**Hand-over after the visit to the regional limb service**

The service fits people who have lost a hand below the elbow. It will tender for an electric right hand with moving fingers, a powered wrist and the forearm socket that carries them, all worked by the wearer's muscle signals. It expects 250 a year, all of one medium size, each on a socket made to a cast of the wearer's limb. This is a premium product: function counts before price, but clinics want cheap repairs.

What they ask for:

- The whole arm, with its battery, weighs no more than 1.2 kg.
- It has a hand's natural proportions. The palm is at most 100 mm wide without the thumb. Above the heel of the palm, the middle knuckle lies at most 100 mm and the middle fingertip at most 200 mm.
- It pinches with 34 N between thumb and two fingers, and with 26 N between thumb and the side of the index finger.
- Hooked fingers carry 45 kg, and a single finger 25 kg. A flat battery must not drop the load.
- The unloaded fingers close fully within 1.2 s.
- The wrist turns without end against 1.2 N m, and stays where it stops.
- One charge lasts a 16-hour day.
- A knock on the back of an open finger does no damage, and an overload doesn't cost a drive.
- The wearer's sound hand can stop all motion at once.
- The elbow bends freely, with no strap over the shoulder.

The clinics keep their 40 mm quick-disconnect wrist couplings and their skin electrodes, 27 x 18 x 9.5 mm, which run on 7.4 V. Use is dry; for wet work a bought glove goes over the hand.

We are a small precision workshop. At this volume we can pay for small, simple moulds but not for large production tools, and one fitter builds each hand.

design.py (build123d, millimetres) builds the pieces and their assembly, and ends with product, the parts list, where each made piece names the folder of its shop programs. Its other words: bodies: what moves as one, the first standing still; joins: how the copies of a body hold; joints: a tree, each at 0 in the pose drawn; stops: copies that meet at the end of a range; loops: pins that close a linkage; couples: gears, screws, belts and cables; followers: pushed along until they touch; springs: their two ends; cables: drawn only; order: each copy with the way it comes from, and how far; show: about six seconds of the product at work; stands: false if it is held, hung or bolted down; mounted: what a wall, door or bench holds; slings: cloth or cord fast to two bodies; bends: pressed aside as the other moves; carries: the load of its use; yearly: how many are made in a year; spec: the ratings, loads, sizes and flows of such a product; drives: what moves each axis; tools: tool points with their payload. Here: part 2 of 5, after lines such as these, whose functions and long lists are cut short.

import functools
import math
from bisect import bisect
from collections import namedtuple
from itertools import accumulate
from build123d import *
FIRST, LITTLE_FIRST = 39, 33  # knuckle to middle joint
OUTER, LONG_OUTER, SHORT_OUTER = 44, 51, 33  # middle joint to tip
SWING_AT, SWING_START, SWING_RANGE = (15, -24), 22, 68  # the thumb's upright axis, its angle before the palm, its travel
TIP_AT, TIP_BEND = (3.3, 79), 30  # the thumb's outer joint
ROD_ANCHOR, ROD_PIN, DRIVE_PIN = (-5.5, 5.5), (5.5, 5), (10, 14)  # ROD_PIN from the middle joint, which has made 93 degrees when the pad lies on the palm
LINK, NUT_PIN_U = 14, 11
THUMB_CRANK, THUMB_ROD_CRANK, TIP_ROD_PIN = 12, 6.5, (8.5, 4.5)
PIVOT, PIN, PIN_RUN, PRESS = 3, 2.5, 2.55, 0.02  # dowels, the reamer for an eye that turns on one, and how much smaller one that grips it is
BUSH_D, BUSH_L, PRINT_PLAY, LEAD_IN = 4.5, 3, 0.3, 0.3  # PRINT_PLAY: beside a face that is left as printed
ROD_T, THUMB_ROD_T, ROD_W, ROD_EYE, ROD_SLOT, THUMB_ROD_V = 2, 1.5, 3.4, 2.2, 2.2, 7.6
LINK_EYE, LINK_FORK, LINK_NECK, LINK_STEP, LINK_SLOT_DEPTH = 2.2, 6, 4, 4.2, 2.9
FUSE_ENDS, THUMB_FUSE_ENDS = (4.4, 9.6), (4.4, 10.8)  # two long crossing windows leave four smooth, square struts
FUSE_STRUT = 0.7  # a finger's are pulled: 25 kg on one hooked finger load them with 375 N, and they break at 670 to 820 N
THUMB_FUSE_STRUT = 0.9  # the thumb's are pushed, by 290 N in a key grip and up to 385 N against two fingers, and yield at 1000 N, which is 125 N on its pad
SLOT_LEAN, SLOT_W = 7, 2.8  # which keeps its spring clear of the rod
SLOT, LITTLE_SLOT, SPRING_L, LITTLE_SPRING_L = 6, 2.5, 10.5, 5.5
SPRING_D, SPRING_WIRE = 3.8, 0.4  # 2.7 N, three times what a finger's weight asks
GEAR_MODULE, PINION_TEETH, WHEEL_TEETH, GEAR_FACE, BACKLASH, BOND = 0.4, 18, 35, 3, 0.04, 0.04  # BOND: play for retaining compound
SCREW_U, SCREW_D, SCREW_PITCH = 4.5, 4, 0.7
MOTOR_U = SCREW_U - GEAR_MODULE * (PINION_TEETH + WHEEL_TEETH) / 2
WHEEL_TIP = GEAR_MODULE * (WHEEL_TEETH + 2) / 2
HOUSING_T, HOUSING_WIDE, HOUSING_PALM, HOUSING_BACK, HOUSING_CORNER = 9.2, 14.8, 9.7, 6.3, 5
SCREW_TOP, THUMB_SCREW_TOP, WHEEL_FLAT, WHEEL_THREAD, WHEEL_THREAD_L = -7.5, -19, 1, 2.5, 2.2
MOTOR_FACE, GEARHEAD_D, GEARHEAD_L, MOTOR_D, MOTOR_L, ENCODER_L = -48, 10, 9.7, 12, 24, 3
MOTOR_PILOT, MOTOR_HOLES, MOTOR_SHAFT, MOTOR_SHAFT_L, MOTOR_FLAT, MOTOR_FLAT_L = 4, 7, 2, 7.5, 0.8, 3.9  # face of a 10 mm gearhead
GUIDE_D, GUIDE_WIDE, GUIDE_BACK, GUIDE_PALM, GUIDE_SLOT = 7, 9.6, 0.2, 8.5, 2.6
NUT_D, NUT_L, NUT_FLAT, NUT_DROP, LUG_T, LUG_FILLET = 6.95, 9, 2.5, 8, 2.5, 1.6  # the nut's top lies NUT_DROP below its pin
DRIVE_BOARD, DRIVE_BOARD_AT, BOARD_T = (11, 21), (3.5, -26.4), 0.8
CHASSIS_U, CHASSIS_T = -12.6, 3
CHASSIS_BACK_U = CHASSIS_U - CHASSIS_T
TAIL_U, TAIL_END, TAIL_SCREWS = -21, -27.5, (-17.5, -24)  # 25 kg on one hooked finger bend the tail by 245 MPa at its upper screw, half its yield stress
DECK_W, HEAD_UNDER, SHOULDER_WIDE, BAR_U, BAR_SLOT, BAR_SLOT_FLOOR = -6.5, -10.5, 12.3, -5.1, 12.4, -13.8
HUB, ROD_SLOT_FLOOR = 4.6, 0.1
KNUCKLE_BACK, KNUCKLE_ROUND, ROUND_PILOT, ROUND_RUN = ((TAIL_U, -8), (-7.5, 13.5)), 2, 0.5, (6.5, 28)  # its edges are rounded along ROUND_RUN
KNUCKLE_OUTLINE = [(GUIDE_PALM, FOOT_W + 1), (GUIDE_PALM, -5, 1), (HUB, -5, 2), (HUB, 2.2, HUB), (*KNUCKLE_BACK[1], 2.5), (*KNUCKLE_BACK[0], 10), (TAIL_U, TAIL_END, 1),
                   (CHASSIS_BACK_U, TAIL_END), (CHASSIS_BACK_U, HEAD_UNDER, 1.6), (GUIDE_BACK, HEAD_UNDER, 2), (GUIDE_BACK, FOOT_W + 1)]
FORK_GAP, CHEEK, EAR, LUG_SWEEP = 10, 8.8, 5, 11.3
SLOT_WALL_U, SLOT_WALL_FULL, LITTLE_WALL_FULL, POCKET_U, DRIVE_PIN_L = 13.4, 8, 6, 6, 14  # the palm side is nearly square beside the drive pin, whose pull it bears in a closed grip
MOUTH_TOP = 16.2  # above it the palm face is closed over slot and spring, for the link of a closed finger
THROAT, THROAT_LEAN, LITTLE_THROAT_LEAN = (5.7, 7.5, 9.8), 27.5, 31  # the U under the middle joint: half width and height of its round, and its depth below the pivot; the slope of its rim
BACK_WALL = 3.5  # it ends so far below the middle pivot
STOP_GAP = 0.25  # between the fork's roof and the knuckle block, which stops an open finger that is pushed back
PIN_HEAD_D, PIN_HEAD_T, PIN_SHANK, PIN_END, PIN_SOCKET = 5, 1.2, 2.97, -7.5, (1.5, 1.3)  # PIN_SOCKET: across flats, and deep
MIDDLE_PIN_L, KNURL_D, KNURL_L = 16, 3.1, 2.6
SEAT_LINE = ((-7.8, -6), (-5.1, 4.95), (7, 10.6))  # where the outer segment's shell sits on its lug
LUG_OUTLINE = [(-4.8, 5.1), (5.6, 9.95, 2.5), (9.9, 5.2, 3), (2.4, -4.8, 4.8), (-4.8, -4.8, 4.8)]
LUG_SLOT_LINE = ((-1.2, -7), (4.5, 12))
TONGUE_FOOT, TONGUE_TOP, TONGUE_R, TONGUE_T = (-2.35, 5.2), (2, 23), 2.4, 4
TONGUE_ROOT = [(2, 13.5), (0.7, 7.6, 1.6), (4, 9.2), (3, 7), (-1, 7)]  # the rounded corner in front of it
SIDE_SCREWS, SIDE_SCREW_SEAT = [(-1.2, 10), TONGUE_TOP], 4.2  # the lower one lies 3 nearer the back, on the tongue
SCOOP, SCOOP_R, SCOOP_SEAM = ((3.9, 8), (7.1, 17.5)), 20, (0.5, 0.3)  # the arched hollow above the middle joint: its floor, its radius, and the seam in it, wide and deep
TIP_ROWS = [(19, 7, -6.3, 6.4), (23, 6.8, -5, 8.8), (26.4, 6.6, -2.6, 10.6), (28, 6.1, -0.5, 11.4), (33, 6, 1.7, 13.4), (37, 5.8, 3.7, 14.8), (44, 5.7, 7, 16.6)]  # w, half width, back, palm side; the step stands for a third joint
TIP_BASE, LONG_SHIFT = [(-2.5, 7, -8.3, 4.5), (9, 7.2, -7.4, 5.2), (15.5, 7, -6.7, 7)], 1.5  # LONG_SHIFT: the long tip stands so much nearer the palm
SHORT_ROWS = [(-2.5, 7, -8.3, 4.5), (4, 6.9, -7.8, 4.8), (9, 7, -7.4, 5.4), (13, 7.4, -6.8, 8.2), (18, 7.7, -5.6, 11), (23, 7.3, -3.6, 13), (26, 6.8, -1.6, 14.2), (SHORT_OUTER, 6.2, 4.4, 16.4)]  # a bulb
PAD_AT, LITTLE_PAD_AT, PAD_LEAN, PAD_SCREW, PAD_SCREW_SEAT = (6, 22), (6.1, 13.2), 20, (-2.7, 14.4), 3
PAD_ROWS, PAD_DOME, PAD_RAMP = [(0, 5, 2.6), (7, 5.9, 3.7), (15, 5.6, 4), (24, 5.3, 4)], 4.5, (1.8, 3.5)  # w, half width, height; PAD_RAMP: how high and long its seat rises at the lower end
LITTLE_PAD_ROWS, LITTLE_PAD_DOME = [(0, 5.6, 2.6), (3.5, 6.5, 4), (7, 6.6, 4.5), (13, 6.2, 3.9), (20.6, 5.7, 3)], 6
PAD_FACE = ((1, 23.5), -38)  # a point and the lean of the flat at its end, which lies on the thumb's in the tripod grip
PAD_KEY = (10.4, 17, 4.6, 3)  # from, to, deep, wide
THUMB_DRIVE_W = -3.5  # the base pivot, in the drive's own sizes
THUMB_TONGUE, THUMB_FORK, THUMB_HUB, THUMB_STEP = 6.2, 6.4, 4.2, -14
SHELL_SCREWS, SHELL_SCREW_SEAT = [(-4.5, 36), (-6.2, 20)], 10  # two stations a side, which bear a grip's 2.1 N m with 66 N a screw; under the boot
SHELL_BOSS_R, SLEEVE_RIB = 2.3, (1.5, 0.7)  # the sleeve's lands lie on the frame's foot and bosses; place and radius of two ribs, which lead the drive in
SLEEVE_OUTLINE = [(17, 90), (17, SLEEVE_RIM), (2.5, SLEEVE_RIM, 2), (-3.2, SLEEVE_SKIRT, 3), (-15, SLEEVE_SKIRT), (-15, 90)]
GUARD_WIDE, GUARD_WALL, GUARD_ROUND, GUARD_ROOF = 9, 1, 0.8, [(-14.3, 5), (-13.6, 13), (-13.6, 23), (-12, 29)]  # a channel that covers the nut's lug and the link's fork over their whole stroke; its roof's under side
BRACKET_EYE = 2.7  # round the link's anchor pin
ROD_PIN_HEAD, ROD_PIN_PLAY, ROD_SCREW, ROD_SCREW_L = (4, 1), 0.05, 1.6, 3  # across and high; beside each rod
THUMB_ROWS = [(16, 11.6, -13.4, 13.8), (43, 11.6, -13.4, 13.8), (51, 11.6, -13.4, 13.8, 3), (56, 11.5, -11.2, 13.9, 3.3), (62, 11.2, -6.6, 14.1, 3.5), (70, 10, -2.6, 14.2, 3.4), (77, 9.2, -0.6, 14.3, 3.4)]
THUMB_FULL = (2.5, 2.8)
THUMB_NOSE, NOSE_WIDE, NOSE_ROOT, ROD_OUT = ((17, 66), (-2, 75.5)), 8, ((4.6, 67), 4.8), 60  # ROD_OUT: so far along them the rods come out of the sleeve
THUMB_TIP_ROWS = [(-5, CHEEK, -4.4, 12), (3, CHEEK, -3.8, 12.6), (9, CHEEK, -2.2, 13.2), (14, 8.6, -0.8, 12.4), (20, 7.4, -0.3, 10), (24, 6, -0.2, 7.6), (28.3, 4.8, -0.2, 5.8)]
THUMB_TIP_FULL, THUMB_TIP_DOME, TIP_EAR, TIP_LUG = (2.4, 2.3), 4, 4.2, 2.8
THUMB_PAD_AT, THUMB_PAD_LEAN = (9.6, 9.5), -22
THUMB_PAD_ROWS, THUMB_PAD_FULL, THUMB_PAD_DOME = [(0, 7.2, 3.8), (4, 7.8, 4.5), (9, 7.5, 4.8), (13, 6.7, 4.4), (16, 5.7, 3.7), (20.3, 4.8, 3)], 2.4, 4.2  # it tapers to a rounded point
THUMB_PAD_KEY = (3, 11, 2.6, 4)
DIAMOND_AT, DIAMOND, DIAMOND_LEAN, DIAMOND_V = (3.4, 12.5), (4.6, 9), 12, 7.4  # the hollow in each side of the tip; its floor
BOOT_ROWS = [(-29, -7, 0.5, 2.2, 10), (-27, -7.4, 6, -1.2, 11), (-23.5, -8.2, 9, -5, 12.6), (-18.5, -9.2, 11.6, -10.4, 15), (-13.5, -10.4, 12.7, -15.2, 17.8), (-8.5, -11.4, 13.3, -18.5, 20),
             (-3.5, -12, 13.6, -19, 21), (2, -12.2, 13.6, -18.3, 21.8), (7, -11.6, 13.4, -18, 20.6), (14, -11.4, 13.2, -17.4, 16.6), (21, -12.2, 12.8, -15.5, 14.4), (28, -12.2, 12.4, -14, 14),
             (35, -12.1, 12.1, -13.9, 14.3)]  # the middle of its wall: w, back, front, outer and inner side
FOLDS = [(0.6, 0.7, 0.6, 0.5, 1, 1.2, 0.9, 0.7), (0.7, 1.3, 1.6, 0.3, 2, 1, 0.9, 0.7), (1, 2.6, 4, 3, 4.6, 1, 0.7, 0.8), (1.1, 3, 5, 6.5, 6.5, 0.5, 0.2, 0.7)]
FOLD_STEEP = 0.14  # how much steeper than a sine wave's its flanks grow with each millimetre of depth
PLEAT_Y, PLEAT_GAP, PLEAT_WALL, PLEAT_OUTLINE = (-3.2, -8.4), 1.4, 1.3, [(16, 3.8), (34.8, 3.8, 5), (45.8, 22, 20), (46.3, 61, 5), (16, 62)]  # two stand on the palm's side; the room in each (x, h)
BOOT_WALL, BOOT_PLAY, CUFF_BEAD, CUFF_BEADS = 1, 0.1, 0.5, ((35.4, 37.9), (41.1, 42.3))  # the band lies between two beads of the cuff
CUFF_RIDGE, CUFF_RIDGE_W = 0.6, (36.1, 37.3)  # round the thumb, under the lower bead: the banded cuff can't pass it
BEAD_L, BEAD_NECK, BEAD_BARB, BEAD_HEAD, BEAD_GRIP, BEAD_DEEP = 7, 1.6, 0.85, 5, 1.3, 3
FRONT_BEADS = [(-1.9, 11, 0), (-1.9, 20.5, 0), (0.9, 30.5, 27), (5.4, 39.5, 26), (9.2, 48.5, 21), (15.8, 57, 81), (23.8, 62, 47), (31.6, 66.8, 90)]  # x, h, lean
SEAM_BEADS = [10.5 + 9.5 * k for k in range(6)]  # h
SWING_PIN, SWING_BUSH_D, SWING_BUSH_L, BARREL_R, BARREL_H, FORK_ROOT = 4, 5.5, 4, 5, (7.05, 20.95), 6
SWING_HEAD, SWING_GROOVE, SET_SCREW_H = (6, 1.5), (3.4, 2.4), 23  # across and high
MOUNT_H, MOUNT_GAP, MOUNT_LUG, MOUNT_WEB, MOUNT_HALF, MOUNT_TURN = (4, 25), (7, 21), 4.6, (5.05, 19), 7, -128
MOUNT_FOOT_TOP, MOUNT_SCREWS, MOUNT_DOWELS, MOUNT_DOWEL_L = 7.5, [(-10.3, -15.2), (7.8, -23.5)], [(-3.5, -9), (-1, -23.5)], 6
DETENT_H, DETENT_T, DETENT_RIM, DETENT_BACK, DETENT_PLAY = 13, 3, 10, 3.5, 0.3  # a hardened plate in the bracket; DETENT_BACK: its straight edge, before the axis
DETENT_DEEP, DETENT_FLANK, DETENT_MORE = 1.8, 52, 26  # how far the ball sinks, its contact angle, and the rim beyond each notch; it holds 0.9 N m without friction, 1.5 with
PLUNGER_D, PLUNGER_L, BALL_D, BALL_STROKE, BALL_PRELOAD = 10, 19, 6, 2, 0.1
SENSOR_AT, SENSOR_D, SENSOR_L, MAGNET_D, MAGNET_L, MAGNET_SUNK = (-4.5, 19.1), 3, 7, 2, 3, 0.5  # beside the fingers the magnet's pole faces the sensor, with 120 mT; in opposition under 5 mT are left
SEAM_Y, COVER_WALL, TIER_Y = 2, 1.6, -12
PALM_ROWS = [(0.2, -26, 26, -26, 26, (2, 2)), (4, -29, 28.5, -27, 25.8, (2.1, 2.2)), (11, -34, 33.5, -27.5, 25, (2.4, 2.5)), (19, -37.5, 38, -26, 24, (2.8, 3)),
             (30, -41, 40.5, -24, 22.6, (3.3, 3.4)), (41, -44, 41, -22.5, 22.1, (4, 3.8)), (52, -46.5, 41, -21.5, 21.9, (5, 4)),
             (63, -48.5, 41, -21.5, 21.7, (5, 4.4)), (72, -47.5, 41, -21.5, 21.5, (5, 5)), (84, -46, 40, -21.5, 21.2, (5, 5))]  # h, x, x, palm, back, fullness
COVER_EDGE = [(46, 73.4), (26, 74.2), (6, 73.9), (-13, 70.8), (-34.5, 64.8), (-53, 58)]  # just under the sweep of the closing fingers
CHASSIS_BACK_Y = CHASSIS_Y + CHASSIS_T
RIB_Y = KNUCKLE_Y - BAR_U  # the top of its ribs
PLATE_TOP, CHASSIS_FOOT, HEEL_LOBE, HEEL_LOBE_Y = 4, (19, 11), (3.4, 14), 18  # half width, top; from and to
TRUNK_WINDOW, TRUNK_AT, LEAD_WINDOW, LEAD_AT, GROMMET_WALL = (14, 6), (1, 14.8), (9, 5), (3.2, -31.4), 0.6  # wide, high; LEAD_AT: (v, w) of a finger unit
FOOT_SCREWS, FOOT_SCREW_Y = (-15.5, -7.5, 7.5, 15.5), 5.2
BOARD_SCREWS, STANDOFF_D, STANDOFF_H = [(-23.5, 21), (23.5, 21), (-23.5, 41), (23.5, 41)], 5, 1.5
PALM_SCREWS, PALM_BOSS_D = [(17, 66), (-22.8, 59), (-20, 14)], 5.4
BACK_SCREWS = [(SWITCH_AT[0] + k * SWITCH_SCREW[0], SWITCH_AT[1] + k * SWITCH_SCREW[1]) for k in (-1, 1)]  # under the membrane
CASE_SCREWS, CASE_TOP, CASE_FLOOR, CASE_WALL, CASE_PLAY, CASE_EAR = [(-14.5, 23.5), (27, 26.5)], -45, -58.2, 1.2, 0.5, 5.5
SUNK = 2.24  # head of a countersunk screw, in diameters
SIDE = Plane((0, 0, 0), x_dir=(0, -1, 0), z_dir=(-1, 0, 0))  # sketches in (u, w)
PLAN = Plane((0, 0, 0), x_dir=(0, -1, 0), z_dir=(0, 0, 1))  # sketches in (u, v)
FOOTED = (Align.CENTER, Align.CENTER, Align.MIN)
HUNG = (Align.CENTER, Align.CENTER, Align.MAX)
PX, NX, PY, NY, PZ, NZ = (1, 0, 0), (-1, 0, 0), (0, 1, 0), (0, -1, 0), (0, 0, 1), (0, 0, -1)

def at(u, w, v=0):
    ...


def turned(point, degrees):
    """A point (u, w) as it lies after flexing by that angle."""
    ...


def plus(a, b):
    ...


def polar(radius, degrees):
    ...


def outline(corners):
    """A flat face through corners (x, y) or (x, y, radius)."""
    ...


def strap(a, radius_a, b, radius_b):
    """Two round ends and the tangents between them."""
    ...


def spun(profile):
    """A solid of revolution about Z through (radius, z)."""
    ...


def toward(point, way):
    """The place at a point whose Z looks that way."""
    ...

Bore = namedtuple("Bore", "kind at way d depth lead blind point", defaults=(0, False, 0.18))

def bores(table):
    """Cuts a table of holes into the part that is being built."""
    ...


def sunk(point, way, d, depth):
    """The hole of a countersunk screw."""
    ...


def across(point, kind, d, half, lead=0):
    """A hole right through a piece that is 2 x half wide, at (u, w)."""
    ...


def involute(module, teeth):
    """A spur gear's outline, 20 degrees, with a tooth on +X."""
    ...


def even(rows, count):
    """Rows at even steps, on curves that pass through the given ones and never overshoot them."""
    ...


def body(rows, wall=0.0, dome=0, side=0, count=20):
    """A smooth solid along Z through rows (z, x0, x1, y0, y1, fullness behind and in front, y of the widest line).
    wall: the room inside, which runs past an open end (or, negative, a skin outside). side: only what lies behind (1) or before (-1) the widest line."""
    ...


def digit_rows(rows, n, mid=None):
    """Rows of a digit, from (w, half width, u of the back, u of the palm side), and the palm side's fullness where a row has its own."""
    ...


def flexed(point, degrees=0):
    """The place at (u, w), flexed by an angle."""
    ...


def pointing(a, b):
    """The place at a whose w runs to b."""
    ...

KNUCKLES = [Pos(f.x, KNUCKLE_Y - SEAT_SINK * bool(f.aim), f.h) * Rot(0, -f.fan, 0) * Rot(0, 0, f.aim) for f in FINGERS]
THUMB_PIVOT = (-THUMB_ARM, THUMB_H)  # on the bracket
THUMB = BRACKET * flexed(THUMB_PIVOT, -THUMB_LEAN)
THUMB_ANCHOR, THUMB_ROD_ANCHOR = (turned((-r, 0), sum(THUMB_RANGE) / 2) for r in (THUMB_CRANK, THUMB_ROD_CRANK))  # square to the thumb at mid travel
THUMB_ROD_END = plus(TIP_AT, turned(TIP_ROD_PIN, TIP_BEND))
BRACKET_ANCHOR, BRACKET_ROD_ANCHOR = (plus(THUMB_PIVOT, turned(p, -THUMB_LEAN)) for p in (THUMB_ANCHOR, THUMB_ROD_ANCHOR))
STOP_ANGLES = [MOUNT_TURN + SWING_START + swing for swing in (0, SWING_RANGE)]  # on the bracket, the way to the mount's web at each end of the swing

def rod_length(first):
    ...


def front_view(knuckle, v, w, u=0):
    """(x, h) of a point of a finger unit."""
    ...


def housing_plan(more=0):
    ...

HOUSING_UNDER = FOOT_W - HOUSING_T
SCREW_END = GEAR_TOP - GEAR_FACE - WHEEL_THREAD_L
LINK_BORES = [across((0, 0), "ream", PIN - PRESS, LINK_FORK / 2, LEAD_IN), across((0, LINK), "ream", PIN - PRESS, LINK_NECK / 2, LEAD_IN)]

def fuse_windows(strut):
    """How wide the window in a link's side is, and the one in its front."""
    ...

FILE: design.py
def clevis_link(strut, ends):
    """Joins nut and digit. Under overload its waist gives way before the drive does, and it is changed by its two pins: a finger's from outside, the thumb's with boot and sleeve taken off."""
    with BuildPart() as link:
        with BuildSketch(SIDE):
            add(strap((0, 0), LINK_EYE, (0, LINK), LINK_EYE))
        extrude(amount=LINK_FORK / 2, both=True)
        with Locations(*[(k * (LINK_NECK / 2 + 1), 0, LINK_STEP) for k in (-1, 1)]):
            Box(2, 6, LINK, align=FOOTED, mode=Mode.SUBTRACT)
        with Locations((0, 0, LINK_SLOT_DEPTH)):
            Box(GUIDE_SLOT, 6, 6, align=HUNG, mode=Mode.SUBTRACT)
        for plane, wide in zip((SIDE, Plane.XZ), fuse_windows(strut)):
            with BuildSketch(plane), Locations((0, sum(ends) / 2)):
                SlotOverall(ends[1] - ends[0], wide, rotation=90)
            extrude(amount=LINK_FORK, both=True, mode=Mode.SUBTRACT)
        bores(LINK_BORES)
    return link.part


def make_clevis_link():
    return clevis_link(FUSE_STRUT, FUSE_ENDS)


def make_thumb_link():
    return clevis_link(THUMB_FUSE_STRUT, THUMB_FUSE_ENDS)


def flatted_bore(bore, flat):
    with BuildSketch() as shape:
        Circle(bore / 2)
        with Locations((flat, 0)):
            Rectangle(bore, bore, align=(Align.MIN, Align.CENTER), mode=Mode.SUBTRACT)
    return shape.sketch


def flatted_gear(module, teeth, face, bore, flat, lead=LEAD_IN):
    with BuildPart() as gear:
        with BuildSketch():
            add(involute(module, teeth))
        extrude(amount=-face)
        with BuildSketch():
            add(flatted_bore(bore, flat))
        extrude(amount=-face, mode=Mode.SUBTRACT)
        if lead:
            with Locations(toward((0, 0, 0), NZ), toward((0, 0, -face), PZ)):
                Cone(bore / 2 + lead, flat / 2, bore / 2 + lead - flat / 2, align=FOOTED, mode=Mode.SUBTRACT)
    return gear.part


def make_pinion():
    return flatted_gear(GEAR_MODULE, PINION_TEETH, GEAR_FACE, MOTOR_SHAFT + BOND, MOTOR_FLAT + BOND / 2)


def make_wheel():
    """Its bore stays sharp, to bear fully on its washer; the lead-in is on the screw."""
    return flatted_gear(GEAR_MODULE, WHEEL_TEETH, GEAR_FACE, WHEEL_THREAD + BOND, WHEEL_FLAT + BOND / 2, lead=0)


def make_drive_board():
    with BuildPart() as board:
        with BuildSketch():
            RectangleRounded(*DRIVE_BOARD, 1)
        extrude(amount=BOARD_T)
    return board.part


# ================================================================ fingers
def rod(length, thickness):
    with BuildPart() as part:
        with BuildSketch(SIDE):
            with Locations((0, length / 2)):
                Rectangle(ROD_W, length)
            with Locations((0, 0), (0, length)):
                Circle(ROD_EYE)
        extrude(amount=thickness / 2, both=True)
        bores(rod_bores(length, thickness))
    return part.part


def rod_bores(length, thickness):
    return [across((0, w), "ream", PIN_RUN, thickness / 2, LEAD_IN) for w in (0, length)]


THUMB_ROD = math.dist(THUMB_ROD_ANCHOR, THUMB_ROD_END)


def make_rod():
    return rod(rod_length(FIRST), ROD_T)


def make_little_rod():
    return rod(rod_length(LITTLE_FIRST), ROD_T)


def make_thumb_rod():
    return rod(THUMB_ROD, THUMB_ROD_T)


SPRING_PLACE = flexed(DRIVE_PIN, -SLOT_LEAN) * Pos(0, 0, LINK_EYE)
KNUCKLE_PIN_BORES = [across((0, 0), "ream", PIVOT, CHEEK + 0.5), Bore("flat", at(0, 0, CHEEK + 0.5), NX, PIN_HEAD_D + 0.2, PIN_HEAD_T + 0.5),
                     Bore("drill", at(0, 0, -CHEEK - 0.3), PX, PIVOT, 2, (SUNK * 2 - PIVOT) / 2 + 0.3)]


def middle_pin_bore(length):
    return across((0, length), "ream", PIVOT, CHEEK)


def first_segment(length, slot, spring, lean, full):
    rows = [(-7, CHEEK, -9, SLOT_WALL_U, full), (5, CHEEK, -9, SLOT_WALL_U, full), (17, 7.8, -9, SLOT_WALL_U, full), (length - 12, 7, -9, 12.6, 3),
            (length - 3, 8, -9, 10.6), (length + 6, 8, -9, 10)]
    palm, top, ear = SLOT_WALL_U + 0.3, length + EAR, EAR * math.tan(math.radians(45 - lean / 2))
    profile = [(-5.6, -5.6, 5.6), (5.6, -5.6, 5.6), (5.6, 1.5, 5), (4.1, 7.5, 2), (6.3, 9.8, 1.5), (palm, 10.2, 3), (palm, top - (palm - ear) / math.tan(math.radians(lean))),
               (ear, top, EAR), (-EAR, top, EAR), (-EAR, length - BACK_WALL, 0.8), (-10, length - BACK_WALL), (-10, 16), (-6.6, 11, 3), (-5.6, 1, 5)]
    slot_end = plus(DRIVE_PIN, turned((0, slot), -SLOT_LEAN))
    slot_line = Edge.make_three_point_arc(DRIVE_PIN, plus(DRIVE_PIN, turned((slot / 24, slot / 2), -SLOT_LEAN)), slot_end)
    low, high = Vector(KNUCKLE_OUTLINE[3][:2]), Vector(KNUCKLE_BACK[1])
    roof = [tuple(low + (high - low) * share + (high - low).normalized().rotate(Axis.Z, -90) * STOP_GAP)[:2] for share in (0.35, 1.1)]
    with BuildPart() as segment:
        add(body(digit_rows(rows, (4, 2.6), mid=0)))
        with BuildSketch(SIDE):
            add(outline(profile))
        extrude(amount=CHEEK + 2, both=True, mode=Mode.INTERSECT)
        with BuildSketch(SIDE):  # forks at knuckle and middle joint
            add(outline([(-12, -8), (7, -8), (7, 8.5), *roof, (-12, roof[1][1])]))
            with Locations((0, length)):
                Circle(LUG_SWEEP)
            with Locations((-7, length)):
                Rectangle(10, 15, align=(Align.MAX, Align.MAX), mode=Mode.SUBTRACT)
        extrude(amount=FORK_GAP / 2, both=True, mode=Mode.SUBTRACT)
        with BuildSketch(Plane.XZ.offset(EAR)), Locations((0, length - THROAT[2] + THROAT[1])):  # the U-shaped throat, into which the outer segment folds
            Ellipse(*THROAT[:2])
        extrude(amount=palm, mode=Mode.SUBTRACT)
        with BuildSketch(SIDE):  # the rod's way
            add(outline([(-6.8, 2), (0.5, 2), (4.5, length - 15), (6.8, length - 8), (-6.8, length - 8)]))
        extrude(amount=ROD_T / 2 + 0.5, both=True, mode=Mode.SUBTRACT)
        with BuildSketch(SIDE):  # the link's pocket follows the slot, under the closed palm face
            SlotArc(slot_line, 2 * (LINK_EYE + PRINT_PLAY))
            add(outline([(POCKET_U, 6), (15, 6), (15, MOUTH_TOP), (POCKET_U + 1.5, MOUTH_TOP)]))
        extrude(amount=LINK_NECK / 2 + PRINT_PLAY, both=True, mode=Mode.SUBTRACT)
        with BuildSketch(SIDE):  # and is wider at its mouth, as far as a knock brings the link's fork in
            add(outline([(POCKET_U, 6), (15, 6), (15, MOUTH_TOP), (POCKET_U, MOUTH_TOP)]))
            with Locations(slot_end):
                Circle(LINK - LINK_STEP - PRINT_PLAY, mode=Mode.SUBTRACT)
        extrude(amount=LINK_FORK / 2 + PRINT_PLAY, both=True, mode=Mode.SUBTRACT)
        with BuildSketch(SIDE):  # the curved slot that lets a knock fold the finger
            SlotArc(slot_line, SLOT_W)
        extrude(amount=CHEEK, both=True, mode=Mode.SUBTRACT)
        with Locations(SPRING_PLACE):
            Cylinder(SPRING_D / 2 + 0.2, spring, align=FOOTED, mode=Mode.SUBTRACT)
        with Locations(*[at(1.9, length - 9, k * 9.3) for k in (-1, 1)]):  # dimples
            Sphere(2.6, mode=Mode.SUBTRACT)
        bores([*KNUCKLE_PIN_BORES, middle_pin_bore(length)])
    return segment.part


def make_first_segment():
    return first_segment(FIRST, SLOT, SPRING_L, THROAT_LEAN, SLOT_WALL_FULL)


def make_little_first_segment():
    return first_segment(LITTLE_FIRST, LITTLE_SLOT, LITTLE_SPRING_L, LITTLE_THROAT_LEAN, LITTLE_WALL_FULL)


def coil(length):
    with BuildPart() as spring:
        Cylinder(SPRING_D / 2, length, align=FOOTED)
        Cylinder(SPRING_D / 2 - SPRING_WIRE, length, align=FOOTED, mode=Mode.SUBTRACT)
    return spring.part


def make_return_spring():
    return coil(SPRING_L)


def make_little_return_spring():
    return coil(LITTLE_SPRING_L)


PIVOT_PIN_BORE = Bore("tap", (0, 0, PIN_END), PZ, 2, 5.4, 0, True)
PIN_SOCKET_PILOT = Bore("drill", (0, 0, CHEEK), NZ, PIN_SOCKET[0], PIN_SOCKET[1] + 0.5, 0, True)


def make_pivot_pin():
    """A headed pin, tapped at its end for a countersunk screw; a key in its head holds it while that is tightened. Quenched and tempered, since 25 kg on one finger bend it by 360 MPa."""
    with BuildPart() as pin:
        add(spun([(0, CHEEK), (PIN_HEAD_D / 2 - 0.3, CHEEK), (PIN_HEAD_D / 2, CHEEK - 0.3), (PIN_HEAD_D / 2, CHEEK - PIN_HEAD_T), (PIN_SHANK / 2, CHEEK - PIN_HEAD_T),
                  (PIN_SHANK / 2, PIN_END + 0.2), (PIN_SHANK / 2 - 0.2, PIN_END), (0, PIN_END)]))
        bores([PIVOT_PIN_BORE, PIN_SOCKET_PILOT])
        with BuildSketch(Plane.XY.offset(CHEEK)):
            RegularPolygon(PIN_SOCKET[0] / 2 + 0.01, 6, major_radius=False)
        extrude(amount=-PIN_SOCKET[1], mode=Mode.SUBTRACT)
    return pin.part


MIDDLE_PIN_PROFILE = [(PIN_SHANK / 2 - 0.2, 0), (PIN_SHANK / 2, 0.2), (PIN_SHANK / 2, MIDDLE_PIN_L - KNURL_L - 0.2), (KNURL_D / 2, MIDDLE_PIN_L - KNURL_L), (KNURL_D / 2, MIDDLE_PIN_L - 0.2),
                      (KNURL_D / 2 - 0.2, MIDDLE_PIN_L)]


def make_middle_pin():
    """Its knurled end bites into the near ear of the fork, and never passes a bush."""
    with BuildPart() as pin:
        add(spun([(0, 0), *MIDDLE_PIN_PROFILE, (0, MIDDLE_PIN_L)]))
    return pin.part


LUG_BORES = [across((0, 0), "ream", BUSH_D, GUIDE_WIDE / 2, 0.3), across(ROD_PIN, "ream", PIN - PRESS, GUIDE_WIDE / 2, 0.3), *[across(p, "tap", 1.6, TONGUE_T / 2) for p in SIDE_SCREWS]]


def make_joint_lug():
    """The core of an outer segment: middle pivot, rod pin, and a tongue for the shell."""
    with BuildPart() as lug:
        with BuildSketch(SIDE):
            add(outline(LUG_OUTLINE))
        extrude(amount=GUIDE_WIDE / 2, both=True)
        with BuildSketch(SIDE):
            add(strap(TONGUE_FOOT, TONGUE_R, TONGUE_TOP, TONGUE_R))
            add(outline(TONGUE_ROOT))
        extrude(amount=TONGUE_T / 2, both=True)
        with BuildSketch(SIDE):
            add(outline([*LUG_SLOT_LINE, (12, LUG_SLOT_LINE[1][1]), (12, LUG_SLOT_LINE[0][1])]))
        extrude(amount=ROD_SLOT / 2, both=True, mode=Mode.SUBTRACT)
        bores(LUG_BORES)
    return lug.part


def pad_place(length):
    return flexed({SHORT_OUTER: LITTLE_PAD_AT, OUTER: PAD_AT, LONG_OUTER: plus(PAD_AT, (LONG_SHIFT, LONG_OUTER - OUTER))}[length], PAD_LEAN)


def pad_seat(place, key, ramp=None):
    """Cuts the seat and the key's pocket on which a pad sits."""
    with BuildSketch(Plane(place * SIDE.location)) as room:
        add(outline([*([(0, ramp[1]), (ramp[0], 0)] if ramp else [(0, 0)]), (10, 0), (10, 30), (0, 30)]))
    extrude(room.sketch, amount=12, both=True, mode=Mode.SUBTRACT)
    with Locations(place * Pos(0, 0, key[0] - 0.05)):
        Box(key[3] + 0.1, key[2] + 0.1, key[1] - key[0] + 0.1, align=(Align.CENTER, Align.MIN, Align.MIN), mode=Mode.SUBTRACT)


def outer_segment(length, rows):
    screw = (pad_place(length) * Pos(at(*PAD_SCREW))).position
    with BuildPart() as shell:
        add(body(digit_rows(rows, (2.7, 2.6)), dome=6, count=36))
        with BuildSketch(SIDE):  # seat on the lug; a skirt stays behind the joint
            add(outline([*SEAT_LINE, (12, SEAT_LINE[-1][1]), (12, SEAT_LINE[0][1])]))
        extrude(amount=CHEEK, both=True, mode=Mode.SUBTRACT)
        with BuildSketch(SIDE.offset(-TONGUE_T / 2)):  # the screws draw the tongue against the near wall of its pocket
            add(strap(TONGUE_FOOT, TONGUE_R + 0.2, TONGUE_TOP, TONGUE_R + 0.2))
            add(outline([(0, 6), (3.4, 8), (3.4, 9), (1, 12)]))
        extrude(amount=TONGUE_T + PRINT_PLAY, mode=Mode.SUBTRACT)
        pad_seat(pad_place(length), PAD_KEY, PAD_RAMP)
        if length > SHORT_OUTER:
            with BuildSketch(Plane(pointing(*SCOOP))):
                with Locations((0, -SCOOP_R)):
                    Circle(SCOOP_R)
                Rectangle(SCOOP_SEAM[0], 2 * SCOOP_SEAM[1])
            extrude(amount=math.dist(*SCOOP), mode=Mode.SUBTRACT)
        bores([hole for p in SIDE_SCREWS for hole in (Bore("drill", at(*p, CHEEK), NX, 1.8, CHEEK + TONGUE_T / 2 + 0.6), Bore("flat", at(*p, CHEEK), NX, 3.6, CHEEK - SIDE_SCREW_SEAT))])
        bores([Bore("drill", screw + Vector(CHEEK, 0, 0), NX, d, depth) for d, depth in ((3.6, CHEEK - PAD_SCREW_SEAT), (1.8, CHEEK), (1.3, 2 * CHEEK))])
    return shell.part


def make_outer_segment():
    return outer_segment(OUTER, TIP_BASE + TIP_ROWS)


def make_long_outer_segment():
    return outer_segment(LONG_OUTER, TIP_BASE + [(w + LONG_OUTER - OUTER, half, back + LONG_SHIFT, palm + LONG_SHIFT) for w, half, back, palm in TIP_ROWS])


def make_short_outer_segment():
    return outer_segment(SHORT_OUTER, SHORT_ROWS)


def pad(rows, dome, key, screw=None, ramp=None, face=None, full=2.6):
    with BuildPart() as part:
        add(body([(w, -half, half, -high, 0, (full, full), 0) for w, half, high in rows], dome=dome))
        if face:
            with Locations(flexed(*face)):
                Box(24, 10, 40, align=(Align.CENTER, Align.MAX, Align.CENTER), mode=Mode.SUBTRACT)
        if ramp:
            with BuildSketch(SIDE):
                add(outline([(-ramp[0], 2 * ramp[1]), (2 * ramp[0], -ramp[1]), (-ramp[0], -ramp[1])]))
            extrude(amount=12, both=True, mode=Mode.SUBTRACT)
        with Locations((0, -0.5, key[0])):
            Box(key[3], key[2] + 0.5, key[1] - key[0], align=(Align.CENTER, Align.MIN, Align.MIN))
        if screw:
            bores([across(screw, "drill", 1.8, key[3] / 2)])
    return part.part


def make_finger_pad():
    return pad(PAD_ROWS, PAD_DOME, PAD_KEY, PAD_SCREW, PAD_RAMP, PAD_FACE)


def make_little_pad():
    return pad(LITTLE_PAD_ROWS, LITTLE_PAD_DOME, PAD_KEY, PAD_SCREW, PAD_RAMP, full=2.2)


def make_thumb_pad():
    return pad(THUMB_PAD_ROWS, THUMB_PAD_DOME, THUMB_PAD_KEY, full=THUMB_PAD_FULL)


# ================================================================ thumb
NOSE_BORE = across(TIP_AT, "ream", BUSH_D + BOND, NOSE_WIDE / 2, 0.3)


def thumb_band(ends, proud):
    """A slice of the thumb's sleeve, fuller all round."""
    _, half, back, palm = THUMB_ROWS[0]
    return body(digit_rows([(w, half + proud, back - proud, palm + proud) for w in ends], THUMB_FULL), count=2)


def cuff_ridge():
    return thumb_band(CUFF_RIDGE_W, CUFF_RIDGE)

def make_thumb_segment():
    """A sleeve over the thumb's drive, which carries the outer joint. Four screws hold it on the frame, and its guard keeps the boot off the nut."""
    under = THUMB_DRIVE_W - HOUSING_UNDER
    start, tight, wide = GUARD_ROOF[0][1], ROD_EYE + PRINT_PLAY, ROD_EYE + 1.2
    with BuildPart() as sleeve:
        add(body(digit_rows(THUMB_ROWS, THUMB_FULL), count=24))
        with BuildSketch(SIDE):
            add(outline(SLEEVE_OUTLINE))
        extrude(amount=14, both=True, mode=Mode.INTERSECT)
        add(cuff_ridge())
        with BuildSketch(SIDE):  # the guard, whose sides clear the bracket
            add(outline([*((u - GUARD_WALL, w) for u, w in GUARD_ROOF), (-GUIDE_PALM, GUARD_ROOF[-1][1]), (-GUIDE_PALM, GUARD_ROOF[0][1])]))
            Circle(THUMB_CRANK + BRACKET_EYE + PRINT_PLAY, mode=Mode.SUBTRACT)
        guard = extrude(amount=GUARD_WIDE / 2, both=True, mode=Mode.PRIVATE).solid()
        roof = guard.faces().filter_by(lambda face: face.normal_at().Y > 0.9)
        add(guard.fillet(GUARD_ROUND, roof.edges().filter_by(Plane.YZ)))
        with BuildSketch(SIDE):
            add(outline([*GUARD_ROOF[:-1], (0, GUARD_ROOF[-2][1]), (0, GUARD_ROOF[0][1])]))
        extrude(amount=LINK_FORK / 2 + PRINT_PLAY, both=True, mode=Mode.SUBTRACT)
        with BuildSketch(SIDE):  # the lug's way goes on inside the sleeve
            add(outline([*GUARD_ROOF, (0, GUARD_ROOF[-1][1]), (0, GUARD_ROOF[0][1])]))
        extrude(amount=LUG_T / 2 + 0.4, both=True, mode=Mode.SUBTRACT)
        with BuildSketch(SIDE):
            add(outline([*THUMB_NOSE, (THUMB_NOSE[1][0], 90), (THUMB_NOSE[0][0], 90)]))
        extrude(amount=14, both=True, mode=Mode.SUBTRACT)
        with BuildSketch(SIDE):
            add(strap(*NOSE_ROOT, TIP_AT, 4))
        extrude(amount=NOSE_WIDE / 2, both=True)
        with BuildSketch(PLAN.offset(start).rotated((0, 0, 180))):  # room for the drive, which lies upside down
            add(housing_plan(PRINT_PLAY))
            with Locations((MOTOR_U, 0)):
                Circle(MOTOR_D / 2 + 0.55)
            with Locations((SCREW_U, 0)):
                Circle(WHEEL_TIP + PRINT_PLAY)
            with Locations(*[(SLEEVE_RIB[0], k * (HOUSING_WIDE / 2 + SLEEVE_RIB[1])) for k in (-1, 1)]):
                Circle(SLEEVE_RIB[1], mode=Mode.SUBTRACT)
        extrude(amount=THUMB_DRIVE_W - MOTOR_FACE + MOTOR_SHAFT_L + 0.7 - start, mode=Mode.SUBTRACT)
        with Locations(at(-SCREW_U, under)):
            Cylinder(3.3, THUMB_DRIVE_W - SCREW_END + 0.6 - under, align=FOOTED, mode=Mode.SUBTRACT)
        with Locations(at(SHELL_SCREWS[1][0], SHELL_SCREWS[1][1] + SHELL_BOSS_R + 1)):  # for the frame's bosses
            Box(HOUSING_WIDE, 2 * (SHELL_BOSS_R + PRINT_PLAY), 8, align=HUNG, mode=Mode.SUBTRACT)
        for k in (-1, 1):  # lands
            with BuildSketch(SIDE.offset(k * HOUSING_WIDE / 2)):
                add(strap(SHELL_SCREWS[0], SHELL_BOSS_R, SHELL_SCREWS[1], SHELL_BOSS_R + 0.4))
            extrude(amount=k)
        for k in (-1, 1):  # ways of the rods, which come out beside the nose
            way = pointing(THUMB_ROD_ANCHOR, THUMB_ROD_END)
            for inner, outer, end in ((THUMB_ROD_V - 0.65, THUMB_ROD_V + THUMB_ROD_T + 0.25, THUMB_ROD + 20), (THUMB_ROD_V - 3, THUMB_ROD_V, 55)):
                with BuildSketch(Plane(way * SIDE.offset(-k * inner).location)):
                    add(outline([(-tight, 10), (-tight, 30), (-wide, 40), (-wide, end), (tight, end), (tight, 54), (wide, 20), (wide, 10)]))
                extrude(amount=k * (inner - outer), mode=Mode.SUBTRACT)
            with Locations(way * Pos(k * (THUMB_ROD_V - 0.65 + 3), wide, ROD_OUT)):
                Box(6, 15, 25, align=(Align.CENTER, Align.MAX, Align.MIN), mode=Mode.SUBTRACT)
            for seat in (at(*point, k * SHELL_SCREW_SEAT) for point in SHELL_SCREWS):
                bores([sunk(seat, (-k, 0, 0), 2, 4), Bore("flat", seat, (k, 0, 0), SUNK * 2, 3)])
        bores([NOSE_BORE])
    return sleeve.part


ROD_PIN_R, ROD_PIN_HALF = PIN / 2, THUMB_ROD_V + THUMB_ROD_T + ROD_PIN_PLAY
ROD_PIN_TOP = ROD_PIN_HALF + ROD_PIN_HEAD[1]
ROD_PIN_SHANK = [(ROD_PIN_R - 0.15, -ROD_PIN_HALF), (ROD_PIN_R, 0.15 - ROD_PIN_HALF), (ROD_PIN_R, ROD_PIN_HALF), (ROD_PIN_HEAD[0] / 2, ROD_PIN_HALF)]
ROD_PIN_CROWN = [(ROD_PIN_HEAD[0] / 2 - 1, ROD_PIN_TOP), (ROD_PIN_HEAD[0] / 2 - 0.4, ROD_PIN_TOP - 0.2), (ROD_PIN_HEAD[0] / 2, ROD_PIN_TOP - 0.7)]
ROD_PIN_BORE = Bore("tap", (0, 0, -ROD_PIN_HALF), PZ, ROD_SCREW, ROD_SCREW_L + 0.6, 0, True)


def make_thumb_rod_pin():
    """Its smooth head lies toward the boot. A screw seats on its other end, and leaves the rods free."""
    with BuildPart() as pin:
        add(spun([(0, -ROD_PIN_HALF), *ROD_PIN_SHANK, *ROD_PIN_CROWN[::-1], (0, ROD_PIN_TOP)]))
        bores([ROD_PIN_BORE])
    return pin.part


TIP_ROD_BORE = across(TIP_ROD_PIN, "ream", PIN_RUN, THUMB_ROD_V)
THUMB_PAD_PLACE = flexed(THUMB_PAD_AT, THUMB_PAD_LEAN)


def make_thumb_tip():
    near, far, low = TIP_ROD_PIN[0] - TIP_LUG, TIP_ROD_PIN[0] + TIP_LUG, TIP_ROD_PIN[1] - TIP_LUG
    with BuildPart() as tip:
        add(body(digit_rows(THUMB_TIP_ROWS, THUMB_TIP_FULL, mid=2.8), dome=THUMB_TIP_DOME, count=26))
        with BuildSketch(SIDE):  # ears on the pivot, a lug for the rods, an arch between them
            add(outline([(-TIP_EAR, -TIP_EAR, TIP_EAR), (TIP_EAR, -TIP_EAR, TIP_EAR), (TIP_EAR, 5.4, 0.7), (near, 5.4, 0.7), (near, low, TIP_LUG), (far, low, TIP_LUG), (far, 5.5, 1), (15, 10),
                         (15, 32), (-6, 32), (-6, 6), (-TIP_EAR, 2, 3)]))
        extrude(amount=CHEEK + 4, both=True, mode=Mode.INTERSECT)
        with BuildSketch(SIDE):
            add(outline([(-7, -6), (5, -6), (5, 4.6), (-7, 4.6)]))
        extrude(amount=NOSE_WIDE / 2 + PRINT_PLAY, both=True, mode=Mode.SUBTRACT)
        for k in (-1, 1):
            with BuildSketch(SIDE.offset(k * (THUMB_ROD_V - 0.1))):
                add(outline([(5, -2), (16, -2), (16, 7.4), (5, 7.4, 2)]))
            extrude(amount=k * 4, mode=Mode.SUBTRACT)
            with BuildSketch(SIDE.offset(k * DIAMOND_V)):
                with Locations(Pos(*DIAMOND_AT) * Rot(0, 0, DIAMOND_LEAN)):
                    add(outline([(DIAMOND[0] / 2, 0, 3), (0, DIAMOND[1] / 2, 0.6), (-DIAMOND[0] / 2, 0, 3), (0, -DIAMOND[1] / 2, 0.6)]))
            extrude(amount=k * 2, mode=Mode.SUBTRACT)
        pad_seat(THUMB_PAD_PLACE, THUMB_PAD_KEY)
        bores([*KNUCKLE_PIN_BORES, TIP_ROD_BORE])
    return tip.part


MAGNET_BORE = Bore("drill", (Rot(0, 0, STOP_ANGLES[0]) * Pos(BARREL_R, *SENSOR_AT)).position, (*polar(-1, STOP_ANGLES[0]), 0), MAGNET_D + 0.05, MAGNET_SUNK + MAGNET_L, 0, True, 0.3)  # in a stop face
BRACKET_SIDE_BORES = [across(THUMB_PIVOT, "ream", PIVOT - PRESS, HOUSING_WIDE / 2, 0.3), across(BRACKET_ANCHOR, "ream", PIN_RUN, HOUSING_WIDE / 2, 0.3),
                      across(BRACKET_ROD_ANCHOR, "ream", PIN_RUN, HOUSING_WIDE / 2, 0.3)]
BRACKET_TOP_BORES = [Bore("ream", (0, 0, BARREL_H[1]), NZ, SWING_BUSH_D, BARREL_H[1] - BARREL_H[0], 0.3)]


def stop_corner(angle, x):
    """Where a stop face meets a side of the bracket."""
    c, s = polar(1, angle)
    return x, (BARREL_R - x * c) / s


def make_thumb_bracket():
    """Swings between the mount's lugs. Its two back faces are the stops, and the slit across them takes the detent plate."""
    half, nose = HOUSING_WIDE / 2, polar(BARREL_R / math.cos(math.radians(SWING_RANGE / 2)), sum(STOP_ANGLES) / 2)
    with BuildPart() as bracket:
        with BuildSketch(SIDE):
            add(outline([(8, BARREL_H[0]), (8, BARREL_H[1]), (THUMB_PIVOT[0], BARREL_H[1]), BRACKET_ANCHOR, plus(BRACKET_ANCHOR, (-0.9, -2.5)), (THUMB_PIVOT[0] - 6, BARREL_H[0], 4)]))
            add(strap(THUMB_PIVOT, HUB, BRACKET_ANCHOR, BRACKET_EYE))
        extrude(amount=half, both=True)
        with BuildSketch():
            add(outline([(*nose, BARREL_R), stop_corner(STOP_ANGLES[1], half), (half, 30), (-half, 30), stop_corner(STOP_ANGLES[0], -half)]))
            with Locations((0, FORK_ROOT)):
                RectangleRounded(THUMB_FORK, 40, 2.6, align=(Align.CENTER, Align.MIN), mode=Mode.SUBTRACT)
        extrude(amount=30, mode=Mode.INTERSECT)
        with Locations((0, DETENT_BACK, DETENT_H)):
            Box(20, 12, DETENT_T + 2 * BOND, align=(Align.CENTER, Align.MAX, Align.CENTER), mode=Mode.SUBTRACT)
        bores([*BRACKET_SIDE_BORES, *BRACKET_TOP_BORES, MAGNET_BORE])
    return bracket.part


DETENT_BORE = Bore("drill", (0, 0, DETENT_T), NZ, SWING_PIN + 0.2, DETENT_T)


def detent_plate(rim):
    """Two vee notches in a round rim. Its straight edge lies on the floor of the bracket's slit, and the swing pin passes through it."""
    ball, flank = DETENT_RIM - DETENT_DEEP + BALL_D / 2, math.radians(DETENT_FLANK)
    apex, first, last = ball - BALL_D / 2 / math.cos(flank), STOP_ANGLES[0] - DETENT_MORE, STOP_ANGLES[1] + DETENT_MORE
    with BuildPart() as plate:
        with BuildSketch():
            add(outline([(HOUSING_WIDE / 2, DETENT_BACK), (-HOUSING_WIDE / 2, DETENT_BACK), stop_corner(STOP_ANGLES[0], -HOUSING_WIDE / 2), polar(rim + 0.3, first), polar(3 * rim, (first + last) / 2),
                         polar(rim + 0.3, last)]))
            Circle(rim, mode=Mode.INTERSECT)
            with Locations(*[Rot(0, 0, angle) for angle in STOP_ANGLES]):
                add(outline([(apex, 0, 2), *[(ball, k * (ball - apex) / math.tan(flank)) for k in (-1, 1)]]), mode=Mode.SUBTRACT)
        extrude(amount=DETENT_T)
        bores([DETENT_BORE])
    return plate.part


def make_detent_plate():
    return detent_plate(DETENT_RIM)


SWING_PIN_R, SWING_PIN_L = SWING_PIN / 2 - 0.015, MOUNT_H[1] - MOUNT_H[0]
SWING_PIN_GROOVE = [SET_SCREW_H - MOUNT_H[0] + k * SWING_GROOVE[1] / 2 for k in (-1, 1)]
SWING_PIN_PROFILE = [(SWING_PIN_R - 0.5, 0), (SWING_PIN_R, 0.5), (SWING_PIN_R, SWING_PIN_L), (SWING_HEAD[0] / 2, SWING_PIN_L), (SWING_HEAD[0] / 2, SWING_PIN_L + SWING_HEAD[1] - 0.3),
                     (SWING_HEAD[0] / 2 - 0.3, SWING_PIN_L + SWING_HEAD[1])]


def make_swing_pin():
    """A slip fit, put in and drawn by its head; a set screw holds it by its groove."""
    with BuildPart() as pin:
        add(spun([(0, 0), *SWING_PIN_PROFILE, (0, SWING_PIN_L + SWING_HEAD[1])]))
        add(spun([(r, z) for r, zs in ((SWING_GROOVE[0] / 2, SWING_PIN_GROOVE), (SWING_PIN, SWING_PIN_GROOVE[::-1])) for z in zs]), mode=Mode.SUBTRACT)
    return pin.part


PLUNGER_NOSE, MOUNT_SLIT = DETENT_RIM - DETENT_DEEP + BALL_STROKE - BALL_PRELOAD, DETENT_T + 2 * DETENT_PLAY
MOUNT_TOP_BORES = [Bore("ream", (0, 0, MOUNT_H[1]), NZ, SWING_PIN, MOUNT_H[1] - MOUNT_H[0], LEAD_IN),
                   *[Bore("drill", (x, y, MOUNT_FOOT_TOP), NZ, 3.2, MOUNT_FOOT_TOP - MOUNT_H[0]) for x, y in MOUNT_SCREWS]]
MOUNT_UNDER_BORES = [Bore("ream", (x, y, MOUNT_H[0]), PZ, PIN_RUN, MOUNT_FOOT_TOP - MOUNT_H[0], LEAD_IN, y > -MOUNT_WEB[1]) for x, y in MOUNT_DOWELS]
MOUNT_WEB_BORES = [Bore("tap", (0, -MOUNT_WEB[0], DETENT_H), NY, PLUNGER_D, MOUNT_WEB[1] - MOUNT_WEB[0]),
                   Bore("drill", (SENSOR_AT[0], -MOUNT_WEB[0], SENSOR_AT[1]), NY, SENSOR_D + 0.1, MOUNT_WEB[1] - MOUNT_WEB[0])]
SET_SCREW_BORE = Bore("tap", (MOUNT_LUG, 0, SET_SCREW_H), NX, 2, MOUNT_LUG - SWING_PIN / 2 + 0.3)


def make_thumb_mount():
    """Two lugs and a web, which holds the detent's plunger and the position sensor. Two dowels in its foot aim the thumb."""
    with BuildPart() as mount:
        with BuildSketch(Plane.XY.offset(MOUNT_H[0])):
            add(outline([(MOUNT_LUG, MOUNT_LUG, MOUNT_LUG), (-MOUNT_LUG, MOUNT_LUG, MOUNT_LUG), (-MOUNT_LUG, -2, 3), (-MOUNT_HALF, -MOUNT_WEB[0]), (-MOUNT_HALF, -MOUNT_WEB[1], 1),
                         (MOUNT_HALF, -MOUNT_WEB[1], 1), (MOUNT_HALF, -MOUNT_WEB[0]), (MOUNT_LUG, -2, 3)]))
        extrude(amount=MOUNT_H[1] - MOUNT_H[0])
        (x0, y0), (x1, y1) = MOUNT_SCREWS
        with BuildSketch(Plane.XY.offset(MOUNT_H[0])):
            add(outline([(MOUNT_HALF, -8), (-MOUNT_HALF, -8), (-MOUNT_HALF, -9.5, 3), (x0 - 3.4, y0 + 2, 3), (x0 - 3.4, y0 - 3.4, 3), (-4.5, y0 - 4.5, 3), (-4.5, y1 - 3.4, 3), (x1 + 3.4, y1 - 3.4, 3),
                         (x1 + 3.4, y1 + 3, 3), (MOUNT_HALF, -14, 3)]))
        extrude(amount=MOUNT_FOOT_TOP - MOUNT_H[0])
        with Locations((0, -MOUNT_WEB[0], MOUNT_GAP[0])):
            Box(20, 20, MOUNT_GAP[1] - MOUNT_GAP[0], align=(Align.CENTER, Align.MIN, Align.MIN), mode=Mode.SUBTRACT)
        with Locations((0, -DETENT_RIM - DETENT_PLAY, DETENT_H)):  # way of the detent plate
            Box(20, 10, MOUNT_SLIT, align=(Align.CENTER, Align.MIN, Align.CENTER), mode=Mode.SUBTRACT)
        bores([*MOUNT_TOP_BORES, *MOUNT_UNDER_BORES, *MOUNT_WEB_BORES, SET_SCREW_BORE])
    return mount.part


# ================================================================ palm
@functools.cache
def palm_body(wall=0.0, side=0):
    return body([(*row, SEAM_Y) for row in PALM_ROWS], wall, side=side, count=24)


def boot_point(angle, fold, w, back, front, outer, inner):
    """A point on the boot, which grows squarer toward the cuff."""
    c, s = polar(1, angle)
    n = THUMB_FULL[0] + (THUMB_FULL[1] - THUMB_FULL[0]) * min(1, max(0, w / BOOT_ROWS[-1][0])) * (s > 0)
    full = (abs(c) ** n + abs(s) ** n) ** (-1 / n)
    return at((outer + inner) / 2 + s * ((inner - outer) / 2 * full + fold), w, (back + front) / 2 + c * ((front - back) / 2 * full + fold))


def fold_point(angle, turn, depths, start, end):
    """A point on the wave between two rows; its depth blends from side to side."""
    k, share = angle // 45, math.sin(math.radians(angle % 45 * 2)) ** 2
    depth = depths[k % 8] * (1 - share) + depths[(k + 1) % 8] * share
    along = (turn + FOLD_STEEP * depth * math.sin(2 * turn) / 2) / math.tau
    return boot_point(angle, depth * (1 - math.cos(turn)) / 2, *(a + (b - a) * along for a, b in zip(start, end)))


def boot_rings():
    """The hood over the thumb's root, the folds, and the cuff."""
    angles, roots, (start, *cuff) = range(135, 495, 15), BOOT_ROWS[-len(FOLDS) - 1:], BOOT_ROWS[-1]
    hood = even([(*row, THUMB_FULL, 0) for row in BOOT_ROWS[:-len(FOLDS)]], 22)
    return [*([boot_point(angle, 0, *row[:5]) for angle in angles] for row in hood),
            *([fold_point(angle, k * math.tau / 12, *fold) for angle in angles] for fold in zip(FOLDS, roots, roots[1:]) for k in range(1, 13)),
            *([boot_point(angle, 0, start + (sum(CUFF_BEADS[1]) / 2 - start) * k / 6, *cuff) for angle in angles] for k in range(1, 7))]


def boot_skin(side):
    """The rings of the boot's outside (1), or of the room in it (-1), which runs past both ends."""
    rings, skin = boot_rings(), []
    for below, ring, above in zip([[p - Vector(PZ) for p in rings[1]], *rings], rings, [*rings[1:], rings[-1]]):
        normals = [(above[k] - below[k]).cross(ring[(k + 1) % len(ring)] - ring[k - 1]).normalized() for k in range(len(ring))]
        skin.append([p + n * (side * BOOT_WALL / 2) for p, n in zip(ring, normals)])
    return skin if side > 0 else [[p - Vector(PZ) / 2 for p in skin[0]], *skin[1:], [p + Vector(PZ) for p in skin[-1]]]


@functools.cache
def boot_body(side):
    return THUMB * Solid.make_loft([Wire([Edge.make_spline(ring, periodic=True, parameters=list(range(len(ring) + 1)))]) for ring in boot_skin(side)])


@functools.cache
def bead_places():
    """On the palm's skin, with Z out of it and Y along the bead."""
    rays = [(Axis((x, -60, h), PY), Vector(PZ).rotate(Axis.Y, lean)) for x, h, lean in FRONT_BEADS] + [(Axis((60, SEAM_Y - BEAD_NECK / 2 + 0.3, h), NX), Vector(PZ)) for h in SEAM_BEADS]
    hits = [min(palm_body().find_intersection_points(ray), key=lambda hit: (hit[0] - ray.position).length) for ray, _ in rays]
    return [Plane(point, x_dir=along.cross(out), z_dir=out).location for (point, out), (_, along) in zip(hits, rays)]


def beads(front, seam, length):
    """The lengths of the boot's bead, or their slots, from one side of their two sections."""
    shapes = [Plane.XZ.offset(length / 2) * outline(half + [(-x, z) for x, z in half[::-1]]) for half in (front, seam)]
    return [place * Solid.extrude(shapes[k >= len(FRONT_BEADS)], (0, length, 0)) for k, place in enumerate(bead_places())]


def boot_beads():
    neck, barb, head = BEAD_NECK / 2, BEAD_NECK / 2 + BEAD_BARB, BEAD_HEAD / 2
    stem = [(neck, BOOT_PLAY + BOOT_WALL / 3), (neck, -BEAD_GRIP)]
    return beads([*stem, (barb, -BEAD_GRIP), (barb, -BEAD_GRIP - 0.5), (neck - 0.2, -BEAD_DEEP)], [*stem, (head, -BEAD_GRIP), (head, -BEAD_DEEP)], BEAD_L)


def bead_slots():
    neck = BEAD_NECK / 2 + BOOT_PLAY
    return beads(*([(neck + LEAD_IN + 0.5, 0.5), (neck, -LEAD_IN), (neck, -BEAD_GRIP), (head + PRINT_PLAY, -BEAD_GRIP), (head + PRINT_PLAY, -BEAD_DEEP)]
                   for head in (BEAD_NECK / 2 + BEAD_BARB, BEAD_HEAD / 2)), BEAD_L + 2 * BOOT_PLAY)


def boot_pleats(wall=0):
    """The room in the pleats, or their outside."""
    with BuildPart() as pleat:
        with BuildSketch(Plane.XZ):
            add(outline(PLEAT_OUTLINE))
            if wall:
                offset(amount=wall, kind=Kind.INTERSECTION)
        extrude(amount=PLEAT_GAP / 2 + wall, both=True)
        fillet([edge for edge in pleat.edges().filter_by(Plane.XZ) if edge.center().X > PLEAT_OUTLINE[0][0] + 1], PLEAT_GAP / 2 + wall - 0.1)
    return [Pos(0, y, 0) * pleat.part for y in PLEAT_Y]


def below_edge(drop=0):
    """All that lies under the covers' top edge, in the front view."""
    points = [(x, h - drop) for x, h in COVER_EDGE]
    corners = [points[-1], (points[-1][0], -5), (points[0][0], -5), points[0]]
    face = Face(Wire([Edge.make_spline([Vector(*p) for p in points]), *(Edge.make_line(a, b) for a, b in zip(corners, corners[1:]))]))
    return face if face.normal_at().Z > 0 else -face


def below_deck(drop=0):
    """All that lies under the deck between the knuckles."""
    steps = [front_view(knuckle, v, DECK_W - drop) for knuckle in KNUCKLES for v in (CHEEK - 0.5, 0.5 - CHEEK)]
    return outline([(46, -5), (46, steps[0][1] - 7), (steps[0][0] + 4, steps[0][1], 6), *steps[1:-1], (*steps[-1], 4), (-53, steps[-1][1] - 9), (-53, -5)])


def between(face, y0, y1):
    """A front view (x, h), drawn out from y0 to y1."""
    return Solid.extrude(Plane.XZ.offset(-y0) * face, (0, y1 - y0, 0))


def through_chassis(kind, point, d, raised=0):
    return Bore(kind, (point[0], CHASSIS_BACK_Y + raised, point[1]), NY, d, CHASSIS_T + raised)


def tail_bores(knuckle):
    return [Bore("tap", (knuckle * Pos(at(CHASSIS_BACK_U, w))).position, -knuckle.y_axis.direction, 2.5, CHASSIS_T) for w in TAIL_SCREWS]


def window(wide, high, more=0, mode=Mode.ADD):
    RectangleRounded(wide + 2 * more, high + 2 * more, high / 2 - 0.3 + more, mode=mode)


LEAD_WINDOWS = [front_view(knuckle, *LEAD_AT, CHASSIS_U) for knuckle in KNUCKLES]
CHASSIS_BORES = [*[through_chassis("tap", p, 2, STANDOFF_H)._replace(blind=p in BOARD_SCREWS[:2]) for p in BOARD_SCREWS + BACK_SCREWS],
                 *[sunk((x, CHASSIS_BACK_Y, h), NY, 2, CHASSIS_BACK_Y - RIB_Y) for x, h in PALM_SCREWS + CASE_SCREWS]]
CHASSIS_FOOT_BORES = [Bore("tap", (x, FOOT_SCREW_Y, PLATE_TOP), PZ, 3, CHASSIS_FOOT[1] - PLATE_TOP + 1, LEAD_IN, True) for x in FOOT_SCREWS]
